**Background**

We are a specialist maker of pneumatic components and sell through automation dealers. Their customers build clamping, pressing and lifting stations with little depth, and need vacuum or blow-off air at the tool without a loose hose. They ask for a compact double-acting air cylinder of 50 mm bore and 15 mm stroke, with a hollow through rod that has a male thread at both ends.

**Goals**

- Move 75 kg along the rod at 6 bar, with 740 N of useful force both ways.
- Run at up to 500 mm/s, set by the machine's exhaust throttles.
- Stop 4.9 kg at 500 mm/s, 20 kg at 250 mm/s or 75 kg at 130 mm/s, in any position, without metal striking metal.
- Carry tool air through the rod in a clear passage of at least 5 mm, separate from the drive air.
- Need no lubrication in service.
- Reach the customer with clean ports and undamaged rod threads after months on a dealer's shelf.

**Constraints**

- Body within 80 x 80 mm and 70 mm long; rod tips never more than 55 mm beyond it; mass up to 900 g.
- Both ends mount on a 50 x 50 mm hole square, by M8 bolts into the cylinder or M6 bolts right through it.
- Ports G1/8; rod threads M12 x 1.25; standard slot-8 proximity switches.
- Filtered air at 1 to 10 bar, -20 to 80 °C, indoors.
- The machine guides the load; the rod tip sees at most 50 N sideways.
- 5,000 a year, at a middle price.
- Our trade is machining aluminium profile and bar. Our saw cannot hold a length of profile shorter than half its width.

---

**What the air and the stops ask for**

A 50 mm bore with a 16 mm rod on both sides gives π/4 × (50² − 16²) = 1,762 mm². That is 1,057 N at 6 bar and 1,762 N at 10 bar, the same both ways. I count on 70% of it for a moving load: 740 N, or 75 kg.

The three stopping cases are one rating. With about 0.2 kg of moving parts, 4.9 kg at 500 mm/s carries ½ × 5.1 × 0.5² = 0.64 J, and the other two come out alike. The worst arrival is 75 kg travelling downward at 10 bar, because thrust and weight keep pushing: 1,762 + 736 = 2,498 N.

**Four corners that do two jobs**

The caps have to be held on, and the machine has to bolt to the same 50 mm square. Separate cap screws outside the mounting threads would fit only in a section near 80 mm. Against 68 mm, a plain profile of that size adds 80² − 68² = 1,776 mm², or about 290 g over the body's length, and breaks the mass limit.

So each corner gets a collar screw: M12 x 1 outside, into the barrel, and M8 inside for the customer's bolt. Its 6.8 mm core lets an M6 bolt pass right through. The M8 thread begins about 7 mm below the mounting face and ends at 22 mm, so mounting bolts must be long enough to reach it.

At 12 N·m a screw clamps with about 12 / (0.2 × 0.012) = 5 kN, so four give 20 kN per cap.

**Spending 60.5 mm of length**

Two caps reach 17 mm inward each, two stops stand 1.25 mm proud, the piston is 9 mm and the stroke 15 mm: 34 + 2.5 + 9 + 15 = 60.5 mm.

Air cushions are the alternative to elastic stops. Even the full 70 mm would give them only 4.75 mm more per end, and each needs a sleeve, a seal and a needle valve. Polyurethane rings do the rated energy in far less room.

I estimate a ring's stiffness at 6.7 kN/mm. From ½ × 6,700 × x² = 640 + 2,498x (N·mm), the worst arrival squeezes it by 0.95 mm of its 1.25 mm, with 6.3 kN. In a horizontal cylinder it is 0.8 mm and 5.2 kN.

**One tube from tip to tip**

A rod in two screwed halves would trap the piston easily. It would also put a joint in the tool-air passage, and a nut tightened at one end could loosen it. A collar and nut on a one-piece rod need larger stock, turned down and ground on both sides.

I use one length of bought ground stainless 304 tube, 16 f7 with a 6 mm bore. Only its ends and two shallow grooves are machined. The weakest section is the thread relief, π/4 × (10.3² − 6²) = 55 mm². At a stop the rod carries 6.35 − 1.76 = 4.6 kN, or 84 MPa. The 50 N sideways at the tip add 50 × 24 / 95 mm³ = 13 MPa, which makes 97 MPa against about 205 MPa yield.

**Holding the piston without a thread**

Piston and magnet holder are turned from 6061 bar, butt together, and are each staked into a groove 15 mm in diameter and 1 mm wide. Each groove is square on its outer flank. Whichever way the rod pulls, one square flank bears and the other piece backs it up. The flank is π/4 × (15.97² − 15²) = 24 mm², so 4.6 kN gives about 194 MPa. The aluminium yields at about 276 MPa, but the rod at about 205 MPa, and a ring at -20 °C is stiffer and raises the blow. The flank's strength is therefore not shown: the blow must be measured cold, and the grooves cut deeper if it leaves no margin. How fully the metal fills the grooves has to be tested.

An O-ring of 16 x 1 mm between the two pieces parts the chambers. Each groove has a 20° lead-in on its inner side, so the ring climbs to its ground seat uncut.

**Guiding rod and piston**

Each cap holds a bought lined bush, 16 x 18 x 8 mm; their centres are 38.5 mm apart. With 50 N at the extended tip, 57.5 mm from the front bush's centre, that bush carries 50 × (57.5 + 38.5) / 38.5 = 125 N. Over 16 × 8 mm this is 1 MPa.

A PTFE tape on the piston stands 0.075 mm from the bore, while the aluminium stands 0.3 mm off, so the tape touches first.

**Getting air in past the stop**

The G1/8 port sits 8 mm from the end face and leads through two 4 mm drillings to the chamber, outside the stop ring. At 500 mm/s the air in them moves at 1,762 × 500 / 12.6 mm²: 70 m/s.

With the piston pressed on its stop at 10 bar, about 1 mm of gap remains. The outlet is countersunk to 5.6 mm, so the gap round its rim, π × 5.6 × 0.99 = 17 mm², stays larger than the drilling. The price of the port's position is a wall of only about 0.9 mm between its core hole and the cap's O-ring groove.

**One outline, two profiles**

Barrel and caps share an extruded 6063 outline: 68 mm square, a 3 mm land for the ports, and six switch slots that run the full length and also carry the switch leads. At 5,000 a year the barrels use at least 170 m of hollow profile and the caps somewhat more of solid, which justifies our own dies.

The barrel is sawn at 34 mm, the shortest length the saw can hold, then faced to 31.5 mm, bored, honed and anodised. A cap is too short for the saw, so one blank yields two. Spigot, bush seat and seal groove are turned in one chucking, so that they run true to each other. The 40,000 collar screws are cold headed with their sockets, and the stop rings are injection moulded.

**Bought parts**

These are the nitrile piston seal and O-rings, polyurethane rod seals with wipers, bushes, guide tape, ring magnet and rod nuts. Pull-tab plugs close the ports. A nut alone would leave 15 mm of each 21 mm rod thread bare, so a length of plastic net covers each rod end for shipping.

**Building it, and opening it again**

1. Fit bush, stop ring, O-ring and rod seal into each cap.
2. Put seal and magnet on the piston and stake it to the rod. Add the joint O-ring, stake the holder, and lay in the guide tape.
3. Screw the rear cap to the barrel, then feed in the greased piston through a tapered sleeve, with a fitting sleeve over the rod's rear thread and flats.
4. Slide the front cap on over a fitting sleeve and tighten its screws.
5. Add nuts, plugs and both nets.

With tools and nuts off the rod, four screws free one cap and the piston for new seals; the other cap comes off with its own four. The staked piston and its O-ring do not come apart, so they are replaced together with the rod.

**Check against the brief**

- 75 kg and 740 N at 6 bar: met by calculation, both ways.
- 500 mm/s: to be tested with throttles.
- Stopping the three loads: 0.95 mm of 1.25 mm used at worst, by the estimated stiffness. Heat softens the rings, and below 2 × (640 + 2,498 × 1.25) / 1.25² = 4,800 N/mm metal would meet. Ring stiffness up to 80 °C, the cold blow on the rod's groove flanks, and life to be tested; if too soft, the rings need a harder grade. 75 kg at 500 mm/s is not allowed.
- Tool air: met, 6 mm passage with no link to the chambers.
- No lubrication: greased at assembly; life to be tested.
- Shelf protection: a plug in each port and a net over each rod thread; their grip through transport and months of storage is to be tested.
- Body: met, 68 x 71 x 60.5 mm.
- Rod tips: met, 46.5 mm at the stop and 47.5 mm in the worst arrival, at either end.
- Mass: about 0.8 kg estimated, to be weighed.
- Mounting, ports and rod threads: met. An M6 bolt needs a wide washer, because its 10 mm head would drop into the collar screw's socket. Slot-8 switches fit; switching through the wall is to be tested.
- 10 bar: met by calculation. The air pushes a cap off with 1 × π/4 × (56² − 16²) = 2.3 kN and a stop blow with 6.3 kN, against 20 kN of clamping. 1 bar: the seals press on bore and rod with an estimated 45 + 2 × 33 = 111 N in all, below the 176 N of thrust; to be tested.
- -20 to 80 °C: to be tested.
- 50 N sideways: 1 MPa on the bush; wear to be tested.
- Middle price: not costed; parts, dies and assembly must be priced before release.

I accept two limits. The rod can spin, so the machine's guide must hold the tool's angle. The end position is slightly soft: at 6 bar a stop gives by 1,057 / 6,700 = 0.16 mm.

I do not accept a third. A vented rod is held only by seal friction, so a lifted 75 kg would drop on a hand below it. Holding such a load safely is missed. Before release, a pilot-operated check valve with a hand vent must be added for such loads, in the port of the chamber that bears the weight, and tested at 1 bar and at 500 mm/s. Two things have to be worked out for it. Its pilot piston must open against the air trapped behind the valve: up to 10 bar with the piston on its upper stop, and off the stop the 736 / 176 = 4.2 bar that 75 kg keeps there, plus what the air in the other chamber adds. Its passage must let through 1,762 × 500 mm³/s, or 0.88 litres of compressed air a second. The model still lacks this valve.

design.py (build123d, millimetres) builds the pieces and their assembly, and ends with product, the parts list, where each made piece names the folder of its shop programs. Its other words: bodies: what moves as one, the first standing still; joins: how the copies of a body hold; joints: a tree, each at 0 in the pose drawn; holds_by: the pair that keeps a setting, or hand, or load; loose: taken away before the rest moves; flexible: thin and springy; stops: copies that meet at the end of a range; order: each copy with the way it comes from, and how far; show: about six seconds of the product at work; set: formed after fitting; bends: pressed aside as the other moves; in_place: wound, tied or threaded where it sits; yearly: how many are made in a year; spec: the ratings, loads, sizes and flows of such a product; drives: what moves each axis; tools: tool points with their payload.

FILE: design.py
"""Compact double-acting air cylinder: 50 mm bore, 15 mm stroke, hollow through rod with male ends."""
import math

from build123d import *


# Main sizes
BORE = 50
STROKE = 15
LENGTH = 60.5  # over both caps
CAP_T = 14.5
BARREL_L = LENGTH - 2 * CAP_T
WORK_BAR, MOST_BAR = 6, 10
LOAD_SHARE = 0.7  # of the theoretical force, for a moving load
TOP_SPEED = 500  # mm/s

# Extruded outline, shared by barrel and caps
WIDTH = 68
CORNER_R = 10.5
LAND_W, LAND_FOOT_W, LAND_H, LAND_R = 34, 35.6, 3, 0.6
EDGE = 0.3  # broken edges
SLOT_MOUTH, SLOT_W, SLOT_DEPTH, SLOT_LIP = 5.5, 6.5, 4.8, 1.3  # for slot-8 (T-slot) proximity switches
SLOT_PITCH, SLOT_R = 14, 0.4
SLOT_SIDES = (90, 180, 270)  # turned from the port side
BOLT_SQUARE = 50
BORE_LEAD, BORE_LEAD_ANGLE = 1.5, 20  # its mouth is 51.1 across, the piston seal in its groove 50.6
BORE_MOUTH = BORE + 2 * BORE_LEAD * math.tan(math.radians(BORE_LEAD_ANGLE))
TAP_LEAD = 2  # pitches of unfinished thread at the tip of a bottoming tap (form E)

# Collar screws
HEAD_D, HEAD_H, HEAD_R = 15.5, 9.4, 0.8
SOCKET_AF, SOCKET_DEPTH = 10.2, 6  # twelve points, for a 10 mm key
SOCKET_D = SOCKET_AF / math.cos(math.radians(30))
SOCKET_LEAD, SOCKET_CONE = 0.5, 0.9  # its floor slopes down into the mounting thread
SCREW_D, SCREW_PITCH, SCREW_L = 12, 1, 20  # M12 x 1 into the barrel, tightened to 12 N m
NECK_D, NECK_L = 11.5, 3
SCREW_TIP = 0.7
MOUNT_D, MOUNT_PITCH, MOUNT_DEPTH = 8, 1.25, 22  # M8 mounting thread
MOUNT_TAPPED = MOUNT_DEPTH + TAP_LEAD * MOUNT_PITCH
MOUNT_CORE = 6.8  # an M6 bolt passes right through

# End cap
RECESS_W, RECESS_DEPTH = 16.2, 9.7  # the heads stay below the mounting face
RECESS_AT = BOLT_SQUARE / math.sqrt(2)  # along the diagonal
TIP_LAND, TIP_FLARE = 0.5, 2  # blunts the edges where a head seat runs out of the side
RECESS_KNEE = (WIDTH / 2 - TIP_LAND) * math.sqrt(2) - RECESS_W / 2
SCREW_HOLE = 12.3
SPIGOT_D, SPIGOT_L, SPIGOT_TIP = 49.95, 2.5, 0.2
CAP_L = CAP_T + SPIGOT_L
CORD, GLAND_W, GLAND_DEPTH = 1.5, 2, 1.15  # cap O-ring and its groove
CAP_RING_ID = 52  # in the joint face, on the barrel's end and clear of its lead-in
MOUTH_D, MOUTH_L = 19, 1.5
SEAL_SEAT_D, SEAL_SEAT_L = 22, 4.5  # groove of a 16 x 22 pneumatic rod seal
WEB_D = 16.6
BUSH_OD, BUSH_L, BUSH_TIGHT = 18, 8, 0.04  # wrapped bush of 1 mm wall in an H7 seat
BUSH_ID = 16.03  # once pressed in, such a bush measures 16.00 to 16.06
STOP_SEAT_D, STOP_SEAT_L = 30, 2
STOP_CATCH_D, STOP_CATCH_L = 31.2, 1
STOP_FLOOR = CAP_L - STOP_SEAT_L
PORT_D, PORT_PITCH, PORT_CORE = 9.728, 0.907, 8.8  # G1/8, ISO 228
PORT_FROM_END = 8
PORT_THREAD_L, PORT_DEPTH = 7.5, 11  # full thread as ISO 16030 asks, and core hole
PORT_TAPPED = PORT_THREAD_L + TAP_LEAD * PORT_PITCH
PORT_FACE = WIDTH / 2 + LAND_H
AIRWAY_D, AIRWAY_R = 4, 19  # two drillings from the port to the chamber
OUTLET_D = 5.6  # countersunk, so that the piston on its stop does not throttle it
AIRWAY_DOWN = PORT_FACE - AIRWAY_R + AIRWAY_D / 4  # from the land
AIRWAY_FLOOR = PORT_FROM_END + AIRWAY_D / 8  # from the outer face

# Rod: one length of ground tube, 16 f7
ROD_NOMINAL, ROD_D, PASSAGE_D = 16, 15.97, 6
END_D, END_PITCH, END_L = 12, 1.25, 24  # M12 x 1.25 rod end, ISO 4395
END_RELIEF_D, END_RELIEF_L, END_RELIEF_R, END_TIP = 10.3, 3, 0.75, 0.9  # the thinnest section: 55 mm2, which yields at 11 kN
RAMP_ANGLE, RAMP_R = 20, 1  # the rod's lead-ins for seals and O-ring, with rounded crests (ISO 3601-2)
RAMP_SLOPE = math.tan(math.radians(RAMP_ANGLE))
SHOULDER_D = 14.8
SHOULDER_LEAD = (ROD_D - SHOULDER_D) / 2 / RAMP_SLOPE
FLATS_AF, FLATS_L = 13, 5.5  # for a 13 mm spanner; under the net
STANDOUT = 7.5  # shoulder to cap at the short end
ROD_L = LENGTH + STROKE + 2 * (STANDOUT + END_L)
LEAD = 0.5  # lead-in of bores and hubs

# Piston and magnet holder butt, and each is staked into a groove of the rod, between its square outer flank and its lead-in
STAKE_D, STAKE_W, STAKE_AT = 15, 1, 0.3  # from the outer face
STAKE_LEAD = 1  # lead-in from each groove up to the O-ring's seat between them; it rises 0.36, the ring is squeezed 0.24
STAKE_LEAD_D = ROD_D - 2 * STAKE_LEAD * RAMP_SLOPE
STAKE_LIP_D, STAKE_LIP_H = 18, 0.7  # on the blank, pressed flush; narrow, so that it flows into the groove and spares the O-ring's gland
JOINT_CORD, JOINT_GLAND_D, JOINT_GLAND_W = 1, 17.5, 1.6  # O-ring between piston and rod; thin, so that the hubs round it bear the punch

# Elastic stops of 95 Shore A, 6.7 kN/mm. At 10 bar an arrival of 0.64 J squeezes one by 0.8 of the 1.25 that it stands proud,
# with 5.2 kN; metal would meet at about 3 J
STOP_PROUD, STOP_ID, STOP_PLAY = 1.25, 21, 0.1
STOP_T = STOP_SEAT_L + STOP_PROUD
STOP_VENTS, STOP_VENT_W = 4, 2
STOP_BARB_L = STOP_CATCH_L - STOP_PLAY
STOP_FACE = STOP_FLOOR + STOP_T  # from the cap's outer face

# Piston
PISTON_D = 49.4
PISTON_W = LENGTH - 2 * STOP_FACE - STROKE
PISTON_LAND = 1
SEAL_GROOVE_D, SEAL_GROOVE_W = 42, 3.25  # groove of a 50 x 42 pneumatic Z seal
GUIDE_ID, GUIDE_T, GUIDE_W, GUIDE_GAP = 46.85, 1.5, 2.5, 1.5  # guide tape 2.5 x 1.5
GUIDE_SEAT_D = 46.8
MAGNET_OD, MAGNET_ID, MAGNET_T, MAGNET_PLAY = 43, 35, 2.5, 0.2
HUB_L = MAGNET_T + MAGNET_PLAY
POCKET_FLOOR = PISTON_W - PISTON_LAND - HUB_L
PISTON_SEAL_W, PISTON_SEAL_OD, PISTON_SEAL_ID = 3, 50.5, 41.9  # as sold; squeezed 7%, its folded web presses 45 N on the bore
PISTON_SEAL_BEAD, PISTON_SEAL_FOLD, PISTON_SEAL_WEB = 1.2, 0.6, 1.5

# Rod seal with wiper, as sold
LIP_PRESS, LIP_T, LIP_LAND = 0.3, 0.9, 0.4
CUP_DEPTH, SEAL_PLAY = 2, 0.1
ROD_SEAL_L = MOUTH_L + SEAL_SEAT_L - 3 * SEAL_PLAY

SHANK_END = END_L + STANDOUT + STROKE + STOP_FACE  # rod tip to piston face, from either end
STAKES_Z = (SHANK_END + STAKE_AT, ROD_L - SHANK_END - STAKE_AT - STAKE_W)
NUT_AF, NUT_H = 18, 6  # ISO 4035 jam nut; it waits on the full thread, clear of the relief, for the tool it will lock
NUT_AT = END_L - END_RELIEF_L  # from the tip

# Port plug
PLUG_D, PLUG_T, TAB_T, PLUG_R = 16, 1.3, 0.9, 0.4
STEM_D, STEM_BORE, STEM_L, STEM_DRAFT = 8.6, 6.4, 5.5, 0.2
RIBS, RIB_W, RIB_D, RIB_L = 6, 0.9, 9.2, 3.5  # the crests of the G1/8 thread (8.8 across) bite 0.2 into these ribs
TAB_W, TAB_L = 11.5, 21.5
WINDOW_W, WINDOW_FROM, WINDOW_TO = 5.5, 8.2, 19.2
GRIP_W, GRIP_T, GRIP_H, GRIP_DRAFT = 12.5, 1.4, 3, 2
PLUG_TURNS = (-4, -12)

# Shipping net: (distance from its mouth, inner radius) as it lies over rod and nut
NET_ROWS = [(0, 8.1), (8, 8.1), (17, 8.7), (25, 10.3), (30, 10.4), (37, 9.2), (44, 6.9), (51, 5.1), (60, 4.3), (72, 4), (87, 3.9)]
# At the rear the nut waits nearer the cap, and the net leaves the rod room for its stroke
REAR_NET_ROWS = [(0, 8.3), (3, 8.7), (10, 10.3), (15, 10.4), (22, 9.2), (29, 7.4), (36, 7), (44, 6.9), (51, 5.1), (60, 4.3), (72, 4), (87, 3.9)]
NET_WALL, NET_STRAND, NET_MESHES, NET_STEP = 1, 1.2, 12, 6.5
NET_GAP = 0.2  # from the cap

AXIS_Z = WIDTH / 2
TIP_OUT = END_L + STANDOUT + STROKE  # the rod stands at its front stop
PISTON_AREA = math.pi / 4 * (BORE**2 - ROD_NOMINAL**2)
FORCE, MOST_FORCE = (round(PISTON_AREA * bar / 10) for bar in (WORK_BAR, MOST_BAR))  # newtons both ways, theoretical


def drill_point(d, angle=140):
    return d / 2 / math.tan(math.radians(angle / 2))


def half_section(points):
    """The section of a round piece about Z, from (diameter, z) corners."""
    with BuildSketch(Plane.XZ) as section:
        Polygon(*[(d / 2, z) for d, z in points], align=None)
    return section.sketch


def outline():
    """Rounded square with the port land toward +Y."""
    with BuildSketch() as sketch:
        RectangleRounded(WIDTH, WIDTH, CORNER_R)
        Polygon((LAND_FOOT_W / 2, WIDTH / 2), (LAND_W / 2, PORT_FACE), (-LAND_W / 2, PORT_FACE), (-LAND_FOOT_W / 2, WIDTH / 2), align=None)
        fillet([v for v in sketch.vertices() if abs(v.X) < LAND_FOOT_W / 2 + EDGE and v.Y > 0], LAND_R)
    return sketch.sketch


def switch_slots():
    """Two undercut slots in each of three sides."""
    face = WIDTH / 2
    flank = [(SLOT_W / 2, face - SLOT_DEPTH), (SLOT_W / 2, face - SLOT_LIP - EDGE), (SLOT_MOUTH / 2, face - SLOT_LIP),
             (SLOT_MOUTH / 2, face - EDGE), (SLOT_MOUTH / 2 + 2 * EDGE, face + EDGE)]
    with BuildSketch() as slot:
        Polygon(*flank, *[(-x, y) for x, y in reversed(flank)], align=None)
        fillet(slot.vertices().filter_by(lambda v: v.Y < face), SLOT_R)
    with BuildSketch() as sketch:
        with Locations(*[Rot(0, 0, side) for side in SLOT_SIDES]):
            with GridLocations(SLOT_PITCH, 0, 2, 1):
                add(slot.sketch)
    return sketch.sketch


def profile_slice(length):
    """A length of the extruded profile, its ends faced and their edges broken."""
    with BuildPart() as part:
        extrude(outline(), amount=length)
        chamfer([e for f in part.faces().filter_by(Plane.XY) for e in f.edges()], EDGE)
        extrude(switch_slots(), amount=length, dir=(0, 0, 1), mode=Mode.SUBTRACT)
    return part.part


def make_barrel():
    with BuildPart() as barrel:
        add(profile_slice(BARREL_L))
        revolve(half_section([(0, 0), (BORE_MOUTH, 0), (BORE, BORE_LEAD), (BORE, BARREL_L - BORE_LEAD), (BORE_MOUTH, BARREL_L), (0, BARREL_L)]),
                Axis.Z, mode=Mode.SUBTRACT)
        with GridLocations(BOLT_SQUARE, BOLT_SQUARE, 2, 2):
            Hole(SCREW_D / 2)
    return barrel.part


def head_seat():
    """Outline of a screw head's seat, open toward the corner along +X."""
    half, mouth = RECESS_W / 2, RECESS_AT + RECESS_W
    wall = [(RECESS_AT, half), (RECESS_KNEE, half), (RECESS_KNEE + TIP_FLARE, half + TIP_FLARE), (mouth, half + TIP_FLARE)]
    with BuildSketch() as seat:
        with BuildLine():
            Polyline(*wall, *[(x, -y) for x, y in reversed(wall)])
            ThreePointArc((RECESS_AT, -half), (RECESS_AT - half, 0), (RECESS_AT, half))
        make_face()
    return seat.sketch


def make_end_cap():
    """Z runs inward from the outer face."""
    seal_end, bush_floor = MOUTH_L + SEAL_SEAT_L, STOP_FLOOR - BUSH_L
    with BuildPart() as recess:
        extrude(head_seat(), amount=RECESS_DEPTH, dir=(0, 0, 1))
        with BuildSketch():
            add(head_seat())
            offset(amount=EDGE, kind=Kind.INTERSECTION)
        extrude(amount=EDGE, taper=45)
    with BuildPart() as cap:
        add(profile_slice(CAP_T))
        # Centring spigot, and the O-ring groove round it
        revolve(half_section([(0, CAP_T), (SPIGOT_D, CAP_T), (SPIGOT_D, CAP_L - SPIGOT_TIP), (SPIGOT_D - 2 * SPIGOT_TIP, CAP_L), (0, CAP_L)]), Axis.Z)
        with BuildSketch(Plane.XY.offset(CAP_T)):
            Circle(CAP_RING_ID / 2 + GLAND_W)
            Circle(CAP_RING_ID / 2, mode=Mode.SUBTRACT)
        extrude(amount=-GLAND_DEPTH, mode=Mode.SUBTRACT)
        # Mouth, rod seal groove, web, bush seat and stop ring seat
        revolve(half_section([(0, 0), (MOUTH_D + 2 * EDGE, 0), (MOUTH_D, EDGE), (MOUTH_D, MOUTH_L), (SEAL_SEAT_D, MOUTH_L),
                              (SEAL_SEAT_D, seal_end), (WEB_D, seal_end), (WEB_D, bush_floor), (BUSH_OD, bush_floor),
                              (BUSH_OD, STOP_FLOOR - LEAD), (BUSH_OD + LEAD, STOP_FLOOR), (STOP_CATCH_D, STOP_FLOOR),
                              (STOP_CATCH_D, STOP_FLOOR + STOP_CATCH_L), (STOP_SEAT_D, STOP_FLOOR + STOP_CATCH_L),
                              (STOP_SEAT_D, CAP_L - EDGE), (STOP_SEAT_D + 2 * EDGE, CAP_L), (0, CAP_L)]), Axis.Z, mode=Mode.SUBTRACT)
        with PolarLocations(0, 4, start_angle=45):
            add(recess.part, mode=Mode.SUBTRACT)
        with GridLocations(BOLT_SQUARE, BOLT_SQUARE, 2, 2):
            Hole(SCREW_HOLE / 2)
        # Port, and the two drillings that lead from it to the chamber
        port_floor = PORT_DEPTH + drill_point(PORT_CORE) - drill_point(AIRWAY_D)
        with BuildPart(mode=Mode.PRIVATE) as port:
            revolve(half_section([(0, 0), (PORT_D + 2 * EDGE, 0), (PORT_D, EDGE), (PORT_D, PORT_THREAD_L), (PORT_CORE, PORT_TAPPED),
                                  (PORT_CORE, PORT_DEPTH), (AIRWAY_D, port_floor), (AIRWAY_D, AIRWAY_DOWN),
                                  (0, AIRWAY_DOWN + drill_point(AIRWAY_D))]), Axis.Z)
        with Locations(Plane((0, PORT_FACE, PORT_FROM_END), x_dir=(1, 0, 0), z_dir=(0, -1, 0))):
            add(port.part, mode=Mode.SUBTRACT)
        with BuildPart(mode=Mode.PRIVATE) as airway:
            revolve(half_section([(0, AIRWAY_FLOOR - drill_point(AIRWAY_D)), (AIRWAY_D, AIRWAY_FLOOR),
                                  (AIRWAY_D, CAP_L - (OUTLET_D - AIRWAY_D) / 2), (OUTLET_D, CAP_L), (0, CAP_L)]), Axis.Z)
        with Locations((0, AIRWAY_R)):
            add(airway.part, mode=Mode.SUBTRACT)
    return cap.part


def socket_points():
    """Corners of the twelve-point socket: two hexagons, 30 degrees apart."""
    radii = (SOCKET_D / 2, SOCKET_AF / 2 / math.cos(math.radians(15)))
    return [(radii[k % 2] * math.cos(math.radians(15 * k)), radii[k % 2] * math.sin(math.radians(15 * k))) for k in range(24)]


def make_collar_screw():
    """The head stands on z = 0, the shank points to -Z."""
    floor, cone = HEAD_H - SOCKET_DEPTH, MOUNT_D + 2 * SOCKET_CONE
    with BuildPart() as screw:
        revolve(half_section([(0, -SCREW_L), (SCREW_D - 2 * SCREW_TIP, -SCREW_L), (SCREW_D, SCREW_TIP - SCREW_L), (SCREW_D, -NECK_L),
                              (NECK_D, -NECK_L), (NECK_D, 0), (HEAD_D, 0), (HEAD_D, HEAD_H), (0, HEAD_H)]), Axis.Z)
        rims = screw.edges().filter_by(GeomType.CIRCLE)
        fillet(rims.sort_by(Axis.Z)[-1], HEAD_R)
        fillet([e for e in screw.edges().filter_by(GeomType.CIRCLE) if abs(e.center().Z) < 1e-6], EDGE)
        with BuildSketch(Plane.XY.offset(floor)):
            Polygon(*socket_points(), align=None)
        extrude(amount=SOCKET_DEPTH, mode=Mode.SUBTRACT)
        revolve(half_section([(0, -SCREW_L), (MOUNT_CORE, -SCREW_L), (MOUNT_CORE, HEAD_H - MOUNT_TAPPED), (MOUNT_D, HEAD_H - MOUNT_DEPTH),
                              (MOUNT_D, floor - SOCKET_CONE), (cone, floor), (cone, HEAD_H - SOCKET_LEAD), (SOCKET_AF, HEAD_H - SOCKET_LEAD),
                              (SOCKET_D + EDGE, HEAD_H), (0, HEAD_H)]), Axis.Z, mode=Mode.SUBTRACT)
    return screw.part


def make_rod():
    """Z runs from one tip to the other, and both ends are alike."""
    relief, stake = END_L - END_RELIEF_L, STAKES_Z[0]
    shank, seat = END_L + SHOULDER_LEAD, stake + STAKE_W + STAKE_LEAD
    with BuildPart() as rod:
        with BuildSketch(Plane.XZ) as section:
            corners = [(PASSAGE_D, ROD_L / 2), (PASSAGE_D, EDGE), (PASSAGE_D + 2 * EDGE, 0), (END_D - 2 * END_TIP, 0), (END_D, END_TIP),
                       (END_D, relief), (END_RELIEF_D, relief), (END_RELIEF_D, END_L), (SHOULDER_D, END_L), (ROD_D, shank),
                       (ROD_D, stake), (STAKE_D, stake), (STAKE_D, stake + STAKE_W), (STAKE_LEAD_D, stake + STAKE_W), (ROD_D, seat),
                       (ROD_D, ROD_L / 2)]
            Polygon(*[(d / 2, z) for d, z in corners], align=None)
            fillet(section.vertices().filter_by(lambda v: math.isclose(v.X, END_RELIEF_D / 2)), END_RELIEF_R)
            fillet(section.vertices().filter_by(lambda v: math.isclose(v.Y, shank) or math.isclose(v.Y, seat)), RAMP_R)
        revolve(axis=Axis.Z)
        with BuildSketch(Plane.XY.offset(END_L)):
            with GridLocations(FLATS_AF + ROD_NOMINAL, 0, 2, 1):
                Rectangle(ROD_NOMINAL, ROD_NOMINAL)
        extrude(amount=FLATS_L, mode=Mode.SUBTRACT)
        mirror(about=Plane.XY.offset(ROD_L / 2))
    return rod.part


def staked_bore(face, inward):
    """Corners of a bore with the bead that staking has pressed into the rod's groove and lead-in, from the face at that z inward (+1 or -1)."""
    return [(d, face + inward * z) for d, z in ((ROD_NOMINAL, 0), (ROD_NOMINAL, STAKE_AT), (STAKE_D, STAKE_AT), (STAKE_D, STAKE_AT + STAKE_W),
                                                (STAKE_LEAD_D, STAKE_AT + STAKE_W), (ROD_NOMINAL, STAKE_AT + STAKE_W + STAKE_LEAD))]


def make_piston():
    """Seal groove, guide ring seat, magnet pocket and O-ring seat."""
    groove_end, end, pocket = PISTON_LAND + SEAL_GROOVE_W, POCKET_FLOOR + MAGNET_T, MAGNET_OD + 2 * MAGNET_PLAY
    gland_floor = POCKET_FLOOR - JOINT_GLAND_W
    with BuildPart() as piston:
        revolve(half_section([*reversed(staked_bore(0, 1)), (PISTON_D - 2 * EDGE, 0), (PISTON_D, EDGE), (PISTON_D, PISTON_LAND),
                              (SEAL_GROOVE_D, PISTON_LAND), (SEAL_GROOVE_D, groove_end), (PISTON_D, groove_end), (PISTON_D, POCKET_FLOOR),
                              (GUIDE_SEAT_D, POCKET_FLOOR), (GUIDE_SEAT_D, end - EDGE), (GUIDE_SEAT_D - 2 * EDGE, end),
                              (pocket + 2 * EDGE, end), (pocket, end - EDGE), (pocket, POCKET_FLOOR),
                              (JOINT_GLAND_D + 2 * EDGE, POCKET_FLOOR), (JOINT_GLAND_D, POCKET_FLOOR - LEAD), (JOINT_GLAND_D, gland_floor),
                              (ROD_NOMINAL + 2 * EDGE, gland_floor), (ROD_NOMINAL, gland_floor - EDGE)]), Axis.Z)
    return piston.part


def make_magnet_holder():
    """Its hub centres the magnet and shuts the O-ring in, its flange keeps magnet and guide ring. The piece is"""
    hub, end = MAGNET_ID - 2 * MAGNET_PLAY, HUB_L + PISTON_LAND
    with BuildPart() as holder:
        revolve(half_section([(ROD_NOMINAL, EDGE), (ROD_NOMINAL + 2 * EDGE, 0), (hub - 2 * LEAD, 0), (hub, LEAD), (hub, HUB_L), (PISTON_D, HUB_L),
                              (PISTON_D, end - EDGE), (PISTON_D - 2 * EDGE, end), *staked_bore(end, -1)]), Axis.Z)
    return holder.part


def make_piston_seal():
    """Two-way Z seal: two round beads on a folded web, which springs them against bore and groove. The piece is"""
    inner, outer, fold = PISTON_SEAL_ID / 2, PISTON_SEAL_OD / 2, PISTON_SEAL_BEAD + PISTON_SEAL_FOLD / 2
    with BuildPart() as seal:
        with BuildSketch(Plane.XZ):
            with Locations(((inner + outer) / 2, 0)):
                RectangleRounded(outer - inner, PISTON_SEAL_W, PISTON_SEAL_BEAD)
            with Locations((outer - fold, PISTON_SEAL_WEB), (inner + fold, -PISTON_SEAL_WEB)):
                SlotOverall(PISTON_SEAL_W, PISTON_SEAL_FOLD, rotation=90, mode=Mode.SUBTRACT)
        revolve(axis=Axis.Z)
    return seal.part


def make_guide_ring():
    """A length of guide tape, laid round the piston in grease. The piece is"""
    with BuildPart() as ring:
        with BuildSketch():
            Circle(GUIDE_ID / 2 + GUIDE_T)
            Circle(GUIDE_ID / 2, mode=Mode.SUBTRACT)
            with Locations((-GUIDE_ID / 2, 0)):
                Rectangle(4 * GUIDE_T, GUIDE_GAP, mode=Mode.SUBTRACT)
        extrude(amount=GUIDE_W)
    return ring.part


def make_rod_seal():
    """Wiper at z = 0, U-cup toward the chamber; Z as in the cap."""
    lip, heel, back = ROD_NOMINAL - 2 * LIP_PRESS, ROD_NOMINAL + LIP_PRESS, MOUTH_L + SEAL_PLAY
    cup_floor, collar = ROD_SEAL_L - CUP_DEPTH, MOUTH_D - 2 * SEAL_PLAY
    with BuildPart() as seal:
        revolve(half_section([(lip, 0), (lip + 2 * LIP_T, 0), (collar - SEAL_PLAY, back / 2), (collar, back), (SEAL_SEAT_D - SEAL_PLAY, back),
                              (SEAL_SEAT_D, cup_floor - LIP_LAND), (SEAL_SEAT_D + 2 * LIP_PRESS, ROD_SEAL_L - LIP_LAND),
                              (SEAL_SEAT_D + 2 * LIP_PRESS, ROD_SEAL_L), (SEAL_SEAT_D + 2 * (LIP_PRESS - LIP_T), ROD_SEAL_L),
                              (SEAL_SEAT_D - 2 * LIP_T, cup_floor), (ROD_NOMINAL + 2 * LIP_T, cup_floor), (lip + 2 * LIP_T, ROD_SEAL_L),
                              (lip, ROD_SEAL_L), (lip, ROD_SEAL_L - LIP_LAND), (heel, cup_floor - LIP_LAND), (heel, back), (lip, LIP_LAND)]), Axis.Z)
    return seal.part


def make_stop_ring():
    """Its barb snaps into the cap."""
    body, barb = STOP_SEAT_D - STOP_PLAY, STOP_CATCH_D - 2 * STOP_PLAY
    with BuildPart() as ring:
        revolve(half_section([(STOP_ID, 0), (body, 0), (barb, STOP_BARB_L - LEAD), (barb, STOP_BARB_L), (body, STOP_BARB_L),
                              (body - STOP_PLAY, STOP_T), (STOP_ID + STOP_PLAY, STOP_T)]), Axis.Z)
        with BuildSketch(Plane.XY.offset(STOP_T)):
            with PolarLocations((STOP_ID + STOP_SEAT_D) / 4, STOP_VENTS):
                Rectangle(STOP_SEAT_D - STOP_ID, STOP_VENT_W)
        extrude(amount=-STOP_PROUD, mode=Mode.SUBTRACT)
    return ring.part


def make_port_plug():
    """The disc lies on z = 0, the pull tab points to +X."""
    root = (STEM_D + STEM_BORE) / 2
    with BuildPart() as rib:
        revolve(half_section([(root, 0), (RIB_D, 0), (RIB_D - STEM_DRAFT / 2, -RIB_L), (root, -STEM_L)]), Axis.Z)
        Box(RIB_D, RIB_W, 2 * STEM_L, align=(Align.MIN, Align.CENTER, Align.CENTER), mode=Mode.INTERSECT)
    with BuildPart() as plug:
        with BuildSketch():
            Rectangle(TAB_L, TAB_W, align=(Align.MIN, Align.CENTER))
            with Locations(((WINDOW_FROM + WINDOW_TO) / 2, 0)):
                RectangleRounded(WINDOW_TO - WINDOW_FROM, WINDOW_W, PLUG_R, mode=Mode.SUBTRACT)
        extrude(amount=TAB_T)
        Cylinder(PLUG_D / 2, PLUG_T, align=(Align.CENTER, Align.CENTER, Align.MIN))
        with BuildSketch():
            with Locations((TAB_L, 0)):
                RectangleRounded(GRIP_T, GRIP_W, PLUG_R)
        extrude(amount=GRIP_H, taper=GRIP_DRAFT)
        revolve(half_section([(STEM_BORE, 0), (STEM_D, 0), (STEM_D - STEM_DRAFT, -STEM_L), (STEM_BORE + STEM_DRAFT, -STEM_L)]), Axis.Z)
        fillet(plug.edges().filter_by(GeomType.CIRCLE).filter_by(lambda e: math.isclose(e.radius, STEM_BORE / 2)), PLUG_R)
        with PolarLocations(0, RIBS):
            add(rib.part)
    return plug.part


def make_rod_net(rows=NET_ROWS):
    """Extruded diamond netting, stretched over rod and nut; strands of square section"""
    with BuildPart() as net:
        with BuildSketch(Plane.XZ):
            with BuildLine():
                inner = Spline([(r, z) for z, r in rows])
                outer = Spline([(r + NET_WALL, z) for z, r in rows])
                Line(inner @ 0, outer @ 0)
                Line(inner @ 1, outer @ 1)
            make_face()
        revolve(axis=Axis.Z)
        skin = [outer @ (k / 200) for k in range(201)]
        meshes = []
        for row in range(round(rows[-1][0] / NET_STEP) + 1):
            z = NET_STRAND + row * NET_STEP
            r = min(skin, key=lambda p: abs(p.Y - z)).X
            half = math.pi * r / NET_MESHES
            opening = 1 - NET_STRAND * math.hypot(half, NET_STEP) / (2 * half * NET_STEP)
            with BuildPart(mode=Mode.PRIVATE) as mesh:
                with BuildSketch(Plane.YZ.offset(r / 2)):
                    Polygon((0, z - opening * NET_STEP), (opening * half, z), (0, z + opening * NET_STEP), (-opening * half, z), align=None)
                extrude(amount=r)
            meshes += [Rot(0, 0, (2 * k + row) * 180 / NET_MESHES) * mesh.part for k in range(NET_MESHES)]
        add(meshes, mode=Mode.SUBTRACT)
    return net.part


def make_rod_bush():
    with BuildPart() as bush:
        Cylinder((BUSH_OD + BUSH_TIGHT) / 2, BUSH_L, align=(Align.CENTER, Align.CENTER, Align.MIN))
        Hole(BUSH_ID / 2)
        chamfer(bush.edges().filter_by(GeomType.CIRCLE), EDGE)
    return bush.part


def make_magnet():
    with BuildPart() as magnet:
        Cylinder(MAGNET_OD / 2, MAGNET_T, align=(Align.CENTER, Align.CENTER, Align.MIN))
        Hole(MAGNET_ID / 2)
    return magnet.part


def make_o_ring(bore, cord):
    with BuildPart() as ring:
        Torus((bore + cord) / 2, cord / 2)
    return ring.part


def make_rod_nut():
    corners = NUT_AF / math.cos(math.radians(30))
    bevel = (corners - NUT_AF) / 2 * math.tan(math.radians(30))
    with BuildPart() as nut:
        with BuildSketch():
            RegularPolygon(corners / 2, 6)
        extrude(amount=NUT_H)
        revolve(half_section([(END_D, 0), (NUT_AF - EDGE, 0), (corners + EDGE, bevel + EDGE), (corners + EDGE, NUT_H - bevel - EDGE),
                              (NUT_AF - EDGE, NUT_H), (END_D, NUT_H)]), Axis.Z, mode=Mode.INTERSECT)
    return nut.part


def rearward(y):
    """On the cylinder's axis, y behind the front face, with the piece's Z toward the rear and its Y up."""
    return Location(Plane((0, y, AXIS_Z), x_dir=(-1, 0, 0), z_dir=(0, 1, 0)))


def forward(y):
    return Location(Plane((0, y, AXIS_Z), x_dir=(1, 0, 0), z_dir=(0, -1, 0)))


CORNERS = [(x * BOLT_SQUARE / 2, y * BOLT_SQUARE / 2) for x, y in ((1, 1), (-1, 1), (-1, -1), (1, -1))]
PORTS_Y = (PORT_FROM_END, LENGTH - PORT_FROM_END)
REAR_TIP = LENGTH + STANDOUT + END_L

if __name__ == "__main__":
    caps = (rearward(0), forward(LENGTH))
    seats = (forward(RECESS_DEPTH), rearward(LENGTH - RECESS_DEPTH))
    piston_face = rearward(STOP_FACE)
    end_cap, collar_screw, rod_seal, stop_ring = make_end_cap(), make_collar_screw(), make_rod_seal(), make_stop_ring()
    rod_bush, rod_nut, port_plug = make_rod_bush(), make_rod_nut(), make_port_plug()
    cap_ring = make_o_ring(CAP_RING_ID, CORD)
    assembly = Compound(children=[
        rearward(CAP_T) * make_barrel(),  # Barrel-1
        *[cap * end_cap for cap in caps],  # End cap
        *[seat * Pos(*corner) * collar_screw for seat in seats for corner in CORNERS],  # Collar screw
        *[cap * Pos(0, 0, STOP_FLOOR - BUSH_L) * rod_bush for cap in caps],  # Rod bush
        *[cap * rod_seal for cap in caps],  # Rod seal
        *[cap * Pos(0, 0, STOP_FLOOR) * stop_ring for cap in caps],  # Stop ring
        *[cap * Pos(0, 0, CAP_T - GLAND_DEPTH / 2) * cap_ring for cap in caps],  # Cap O-ring
        rearward(-TIP_OUT) * make_rod(),  # Rod-1
        piston_face * Pos(0, 0, POCKET_FLOOR - JOINT_GLAND_W / 2) * make_o_ring(ROD_NOMINAL, JOINT_CORD),  # Joint O-ring-1
        piston_face * make_piston(),  # Piston-1
        piston_face * Pos(0, 0, PISTON_LAND + SEAL_GROOVE_W / 2) * make_piston_seal(),  # Piston seal-1
        piston_face * Pos(0, 0, POCKET_FLOOR) * Rot(0, 0, -90) * make_guide_ring(),  # Guide ring-1
        piston_face * Pos(0, 0, POCKET_FLOOR) * make_magnet(),  # Magnet-1
        piston_face * Pos(0, 0, POCKET_FLOOR) * make_magnet_holder(),  # Magnet holder-1
        *[place * rod_nut for place in (forward(NUT_AT - TIP_OUT), rearward(REAR_TIP - NUT_AT))],  # Rod nut
        *[Pos(0, y, AXIS_Z + PORT_FACE) * Rot(0, 0, turn) * port_plug for y, turn in zip(PORTS_Y, PLUG_TURNS)],  # Port plug
        forward(-NET_GAP) * make_rod_net(),  # Rod net-1
        rearward(LENGTH + NET_GAP) * make_rod_net(REAR_NET_ROWS),  # Rear rod net-1
    ])


def thread(male, d, pitch, start, end):
    return {"male": male, "d": d, "pitch": pitch, "from": list(start), "to": list(end)}


def put(copies, way, travel):
    return {"put": copies, "from": way, "travel": travel}


FRONT, REAR, UP = [0, -1, 0], [0, 1, 0], [0, 0, 1]


def cap_group(name, n, outside, inside):
    return {"group": name, "steps": [
        {"put": [f"End cap-{n}"]},
        put([f"Rod bush-{n}"], inside, 15),
        put([f"Stop ring-{n}"], inside, 10),
        put([f"Cap O-ring-{n}"], inside, 10),
        put([f"Rod seal-{n}"], outside, 10)]}


PORT_INSIDE = AXIS_Z + PORT_FACE - PORT_THREAD_L

# Supply: air at 1 to 10 bar from the machine's 5/2 valve, through one G1/8 port for each chamber. There are no electrics.
# The valve, its throttles, the dump valve and the guard over the moving rod ends belong to that machine.
product = {
    "name": "Compact pneumatic cylinder 50 x 15, hollow through rod",
    "yearly": 5000,
    "pieces": {
        "Barrel": {"folder": "barrel", "material": "aluminium 6063-T6", "finish": "anodised aluminium",
                   "threads": [thread(False, SCREW_D, SCREW_PITCH, (*c, 0), (*c, BARREL_L)) for c in CORNERS]},
        "End cap": {"folder": "end_cap", "material": "aluminium 6063-T6", "finish": "anodised aluminium",
                    "threads": [thread(False, PORT_D, PORT_PITCH, (0, PORT_FACE, PORT_FROM_END), (0, PORT_FACE - PORT_THREAD_L, PORT_FROM_END))]},
        "Collar screw": {"folder": "collar_screw", "material": "bolt steel 23MnB4", "finish": "zinc steel",
                         "threads": [thread(True, SCREW_D, SCREW_PITCH, (0, 0, -SCREW_L), (0, 0, -NECK_L)),
                                     thread(False, MOUNT_D, MOUNT_PITCH, (0, 0, HEAD_H - SOCKET_DEPTH), (0, 0, HEAD_H - MOUNT_DEPTH))]},
        "Rod": {"folder": "rod", "material": "stainless steel 304", "finish": "stainless steel",
                "threads": [thread(True, END_D, END_PITCH, (0, 0, tip), (0, 0, end)) for tip, end in ((0, NUT_AT), (ROD_L, ROD_L - NUT_AT))]},
        "Piston": {"folder": "piston", "material": "aluminium 6061-T6", "finish": "aluminium", "set": True},
        "Magnet holder": {"folder": "magnet_holder", "material": "aluminium 6061-T6", "finish": "aluminium", "set": True},
        "Stop ring": {"folder": "stop_ring", "material": "TPU", "finish": "#d8b860 plastic"},
        "Piston seal": {"bought": "pneumatic piston seal, double-acting Z profile, 50 x 42 x 3.25, NBR 70 Shore A, 12 bar", "material": "rubber NBR",
                        "finish": "black rubber", "grams": 1.7},
        "Guide ring": {"bought": "guide tape 2.5 x 1.5, PTFE, cut from the roll", "material": "PTFE", "finish": "white plastic", "grams": 1.2},
        "Rod seal": {"bought": "pneumatic rod seal with wiper, 16 x 22 x 4.5, polyurethane 90 Shore A, 12 bar", "material": "TPU",
                     "finish": "#14603c plastic", "grams": 0.8},
        "Port plug": {"bought": "pull-tab dust plug for G1/8 ports", "material": "LDPE", "finish": "#f1e6cf plastic", "grams": 0.5},
        "Rod bush": {"bought": "wrapped plain bush 1608 (16 x 18 x 8), PTFE on bronze", "material": "bronze", "finish": "bronze", "grams": 3.3},
        "Magnet": {"bought": "ring magnet 43 x 35 x 2.5, bonded neodymium, 0.65 T, axially magnetised", "material": "neodymium magnet",
                   "finish": "#3a302c plastic", "grams": 7.3},
        "Cap O-ring": {"bought": "ORING 52x1.5", "material": "rubber NBR"},
        "Joint O-ring": {"bought": "ORING 16x1", "material": "rubber NBR"},
        "Rod nut": {"bought": "ISO4035 M12x1.25", "finish": "zinc steel"},
        "Rod net": {"bought": "protective net sleeve for shafts of 10 to 20 mm, cut from the roll", "material": "LDPE", "finish": "#0d47c4 plastic",
                    "grams": 1.5, "flexible": True},
        "Rear rod net": {"bought": "protective net sleeve for shafts of 10 to 20 mm, cut from the roll", "material": "LDPE", "finish": "#0d47c4 plastic",
                         "grams": 1.5, "flexible": True},
    },
    "bodies": {
        "body": ["Barrel-1"],
        "rod": ["Rod-1", "Joint O-ring-1", "Piston-1", "Magnet-1", "Magnet holder-1", "Rod nut-1", "Rod nut-2"],
        "piston rings": ["Piston seal-1", "Guide ring-1"],
        "front plug": ["Port plug-1"],
        "rear plug": ["Port plug-2"],
        "net": ["Rod net-1"],
        "rear net": ["Rear rod net-1"],
    },
    "joins": [[f"{piece}-{n}", f"End cap-{n}", how] for n in (1, 2)
              for piece, how in (("Rod bush", "press"), ("Rod seal", "snap"), ("Stop ring", "snap"))]
             + [["Piston-1", "Rod-1", "stake"], ["Magnet holder-1", "Rod-1", "stake"]],
    "joints": [
        {"name": "stroke", "type": "slide", "on": "body", "moves": "piston rings", "at": [0, 0, AXIS_Z], "axis": FRONT, "range": [-STROKE, 0]},
        {"name": "rod spin", "type": "hinge", "on": "piston rings", "moves": "rod", "at": [0, 0, AXIS_Z], "axis": FRONT, "holds_by": ["Piston seal-1", "Piston-1"]},
        # Plugs and nets only stick there for shipping, and are pulled off before use.
        *[{"name": f"{end} plug off", "type": "slide", "on": "body", "moves": f"{end} plug", "at": [0, y, AXIS_Z + PORT_FACE], "axis": UP,
           "range": [0, 15], "loose": True} for end, y in zip(("front", "rear"), PORTS_Y)],
        {"name": "net off", "type": "slide", "on": "body", "moves": "net", "at": [0, 0, AXIS_Z], "axis": FRONT, "range": [0, TIP_OUT + 10], "loose": True},
        {"name": "rear net off", "type": "slide", "on": "body", "moves": "rear net", "at": [0, LENGTH, AXIS_Z], "axis": REAR,
         "range": [0, TIP_OUT + 10], "loose": True},
    ],
    "bends": [["Rod net-1", "Rod nut-1"], ["Rear rod net-1", "Rod nut-2"]],
    "stops": [{"joint": "stroke", "at": 0, "between": ["Piston-1", "Stop ring-1"]},
              {"joint": "stroke", "at": -STROKE, "between": ["Magnet holder-1", "Stop ring-2"]}],
    "drives": [{"joint": "stroke", "by": ["Barrel-1", "Piston seal-1"], "rated": FORCE, "peak": MOST_FORCE, "speed": TOP_SPEED, "brake": False}],
    # Payload and top speed are the two ends of one rating, 0.64 J at a stop: 4.9 kg at 500 mm/s, 20 kg at 250, and the full 75 kg at 130.
    # The machine's exhaust throttles set the speed, and the payload acts along the rod of a bolted-down cylinder, on an outside guide.
    "tools": [{"on": "Rod-1", "at": [0, -TIP_OUT, AXIS_Z], "payload_kg": round(LOAD_SHARE * FORCE / 9.81)}],
    # The piston is staked first, the holder once the O-ring is in: a press stroke each, with the rod's shoulder on a stop in the lower punch.
    # Greased seals and O-rings are stretched or folded into their grooves, the piston enters the barrel through a tapered sleeve,
    # and the joint O-ring and the caps pass the rod's threads and flats over a fitting sleeve
    "order": [
        cap_group("front cap", 1, FRONT, REAR),
        cap_group("rear cap", 2, REAR, FRONT),
        {"group": "piston", "steps": [
            {"put": ["Piston-1"]},
            put(["Piston seal-1"], FRONT, 10),
            put(["Magnet-1"], REAR, 10)]},
        {"group": "piston rod", "steps": [
            {"put": ["Rod-1"]},
            put(["@piston"], FRONT, 80),
            put(["Joint O-ring-1"], REAR, 80),
            put(["Magnet holder-1"], REAR, 80),
            {"put": ["Guide ring-1"], "in_place": "wound"}]},
        {"put": ["Barrel-1"]},
        put(["@rear cap"], REAR, 15),
        put([f"Collar screw-{n}" for n in (5, 6, 7, 8)], REAR, 35),
        put(["@piston rod"], FRONT, 85),
        put(["@front cap"], FRONT, 70),
        put([f"Collar screw-{n}" for n in (1, 2, 3, 4)], FRONT, 35),
        put(["Rod nut-1"], FRONT, 30),
        put(["Rod nut-2"], REAR, 30),
        put(["Port plug-1", "Port plug-2"], UP, 12),
        put(["Rod net-1"], FRONT, 55),
        put(["Rear rod net-1"], REAR, 55),
    ],
    "show": [
        {"move": {"net off": TIP_OUT + 10, "rear net off": TIP_OUT + 10, "front plug off": 15, "rear plug off": 15}, "seconds": 1.2},
        *[{"move": {"stroke": end}, "seconds": 0.8} for end in (-STROKE, 0) * 3],
    ],
    "spec": {
        "grams": 820,  # an estimate: 800 for the cylinder, 20 for nuts, plugs and nets
        "mates": [["End cap-1", "G1/8"], ["End cap-2", "G1/8"], ["Rod-1", "M12x1.25"],
                  ["Collar screw-1", "M8"], ["End cap-1", f"holes {BOLT_SQUARE}"]],
        "work": [{"drive": "stroke", "by": "fluid", "out": "stroke", "travel": STROKE, "newtons": round(LOAD_SHARE * FORCE), "rated": FORCE}],
        "loads": [{"in": "Barrel-1", "bar": MOST_BAR},
                  {"on": "Rod-1", "newtons": MOST_FORCE, "way": FRONT, "at": [0, -TIP_OUT, AXIS_Z]}],
        "flows": [
            {"of": "air", "bar": MOST_BAR, "in": [0, PORTS_Y[0], PORT_INSIDE], "out": [0, STOP_FACE + STROKE / 2, AXIS_Z - AIRWAY_R],
             "open": {"stroke": -STROKE}, "bore": AIRWAY_D},
            {"of": "air", "bar": MOST_BAR, "in": [0, PORTS_Y[1], PORT_INSIDE], "out": [0, LENGTH - STOP_FACE - STROKE / 2, AXIS_Z - AIRWAY_R],
             "open": {"stroke": 0}, "bore": AIRWAY_D},
            {"of": "air", "bar": WORK_BAR, "in": [0, REAR_TIP - 1, AXIS_Z], "out": [0, 1 - TIP_OUT, AXIS_Z], "bore": PASSAGE_D},
        ],
    },
}
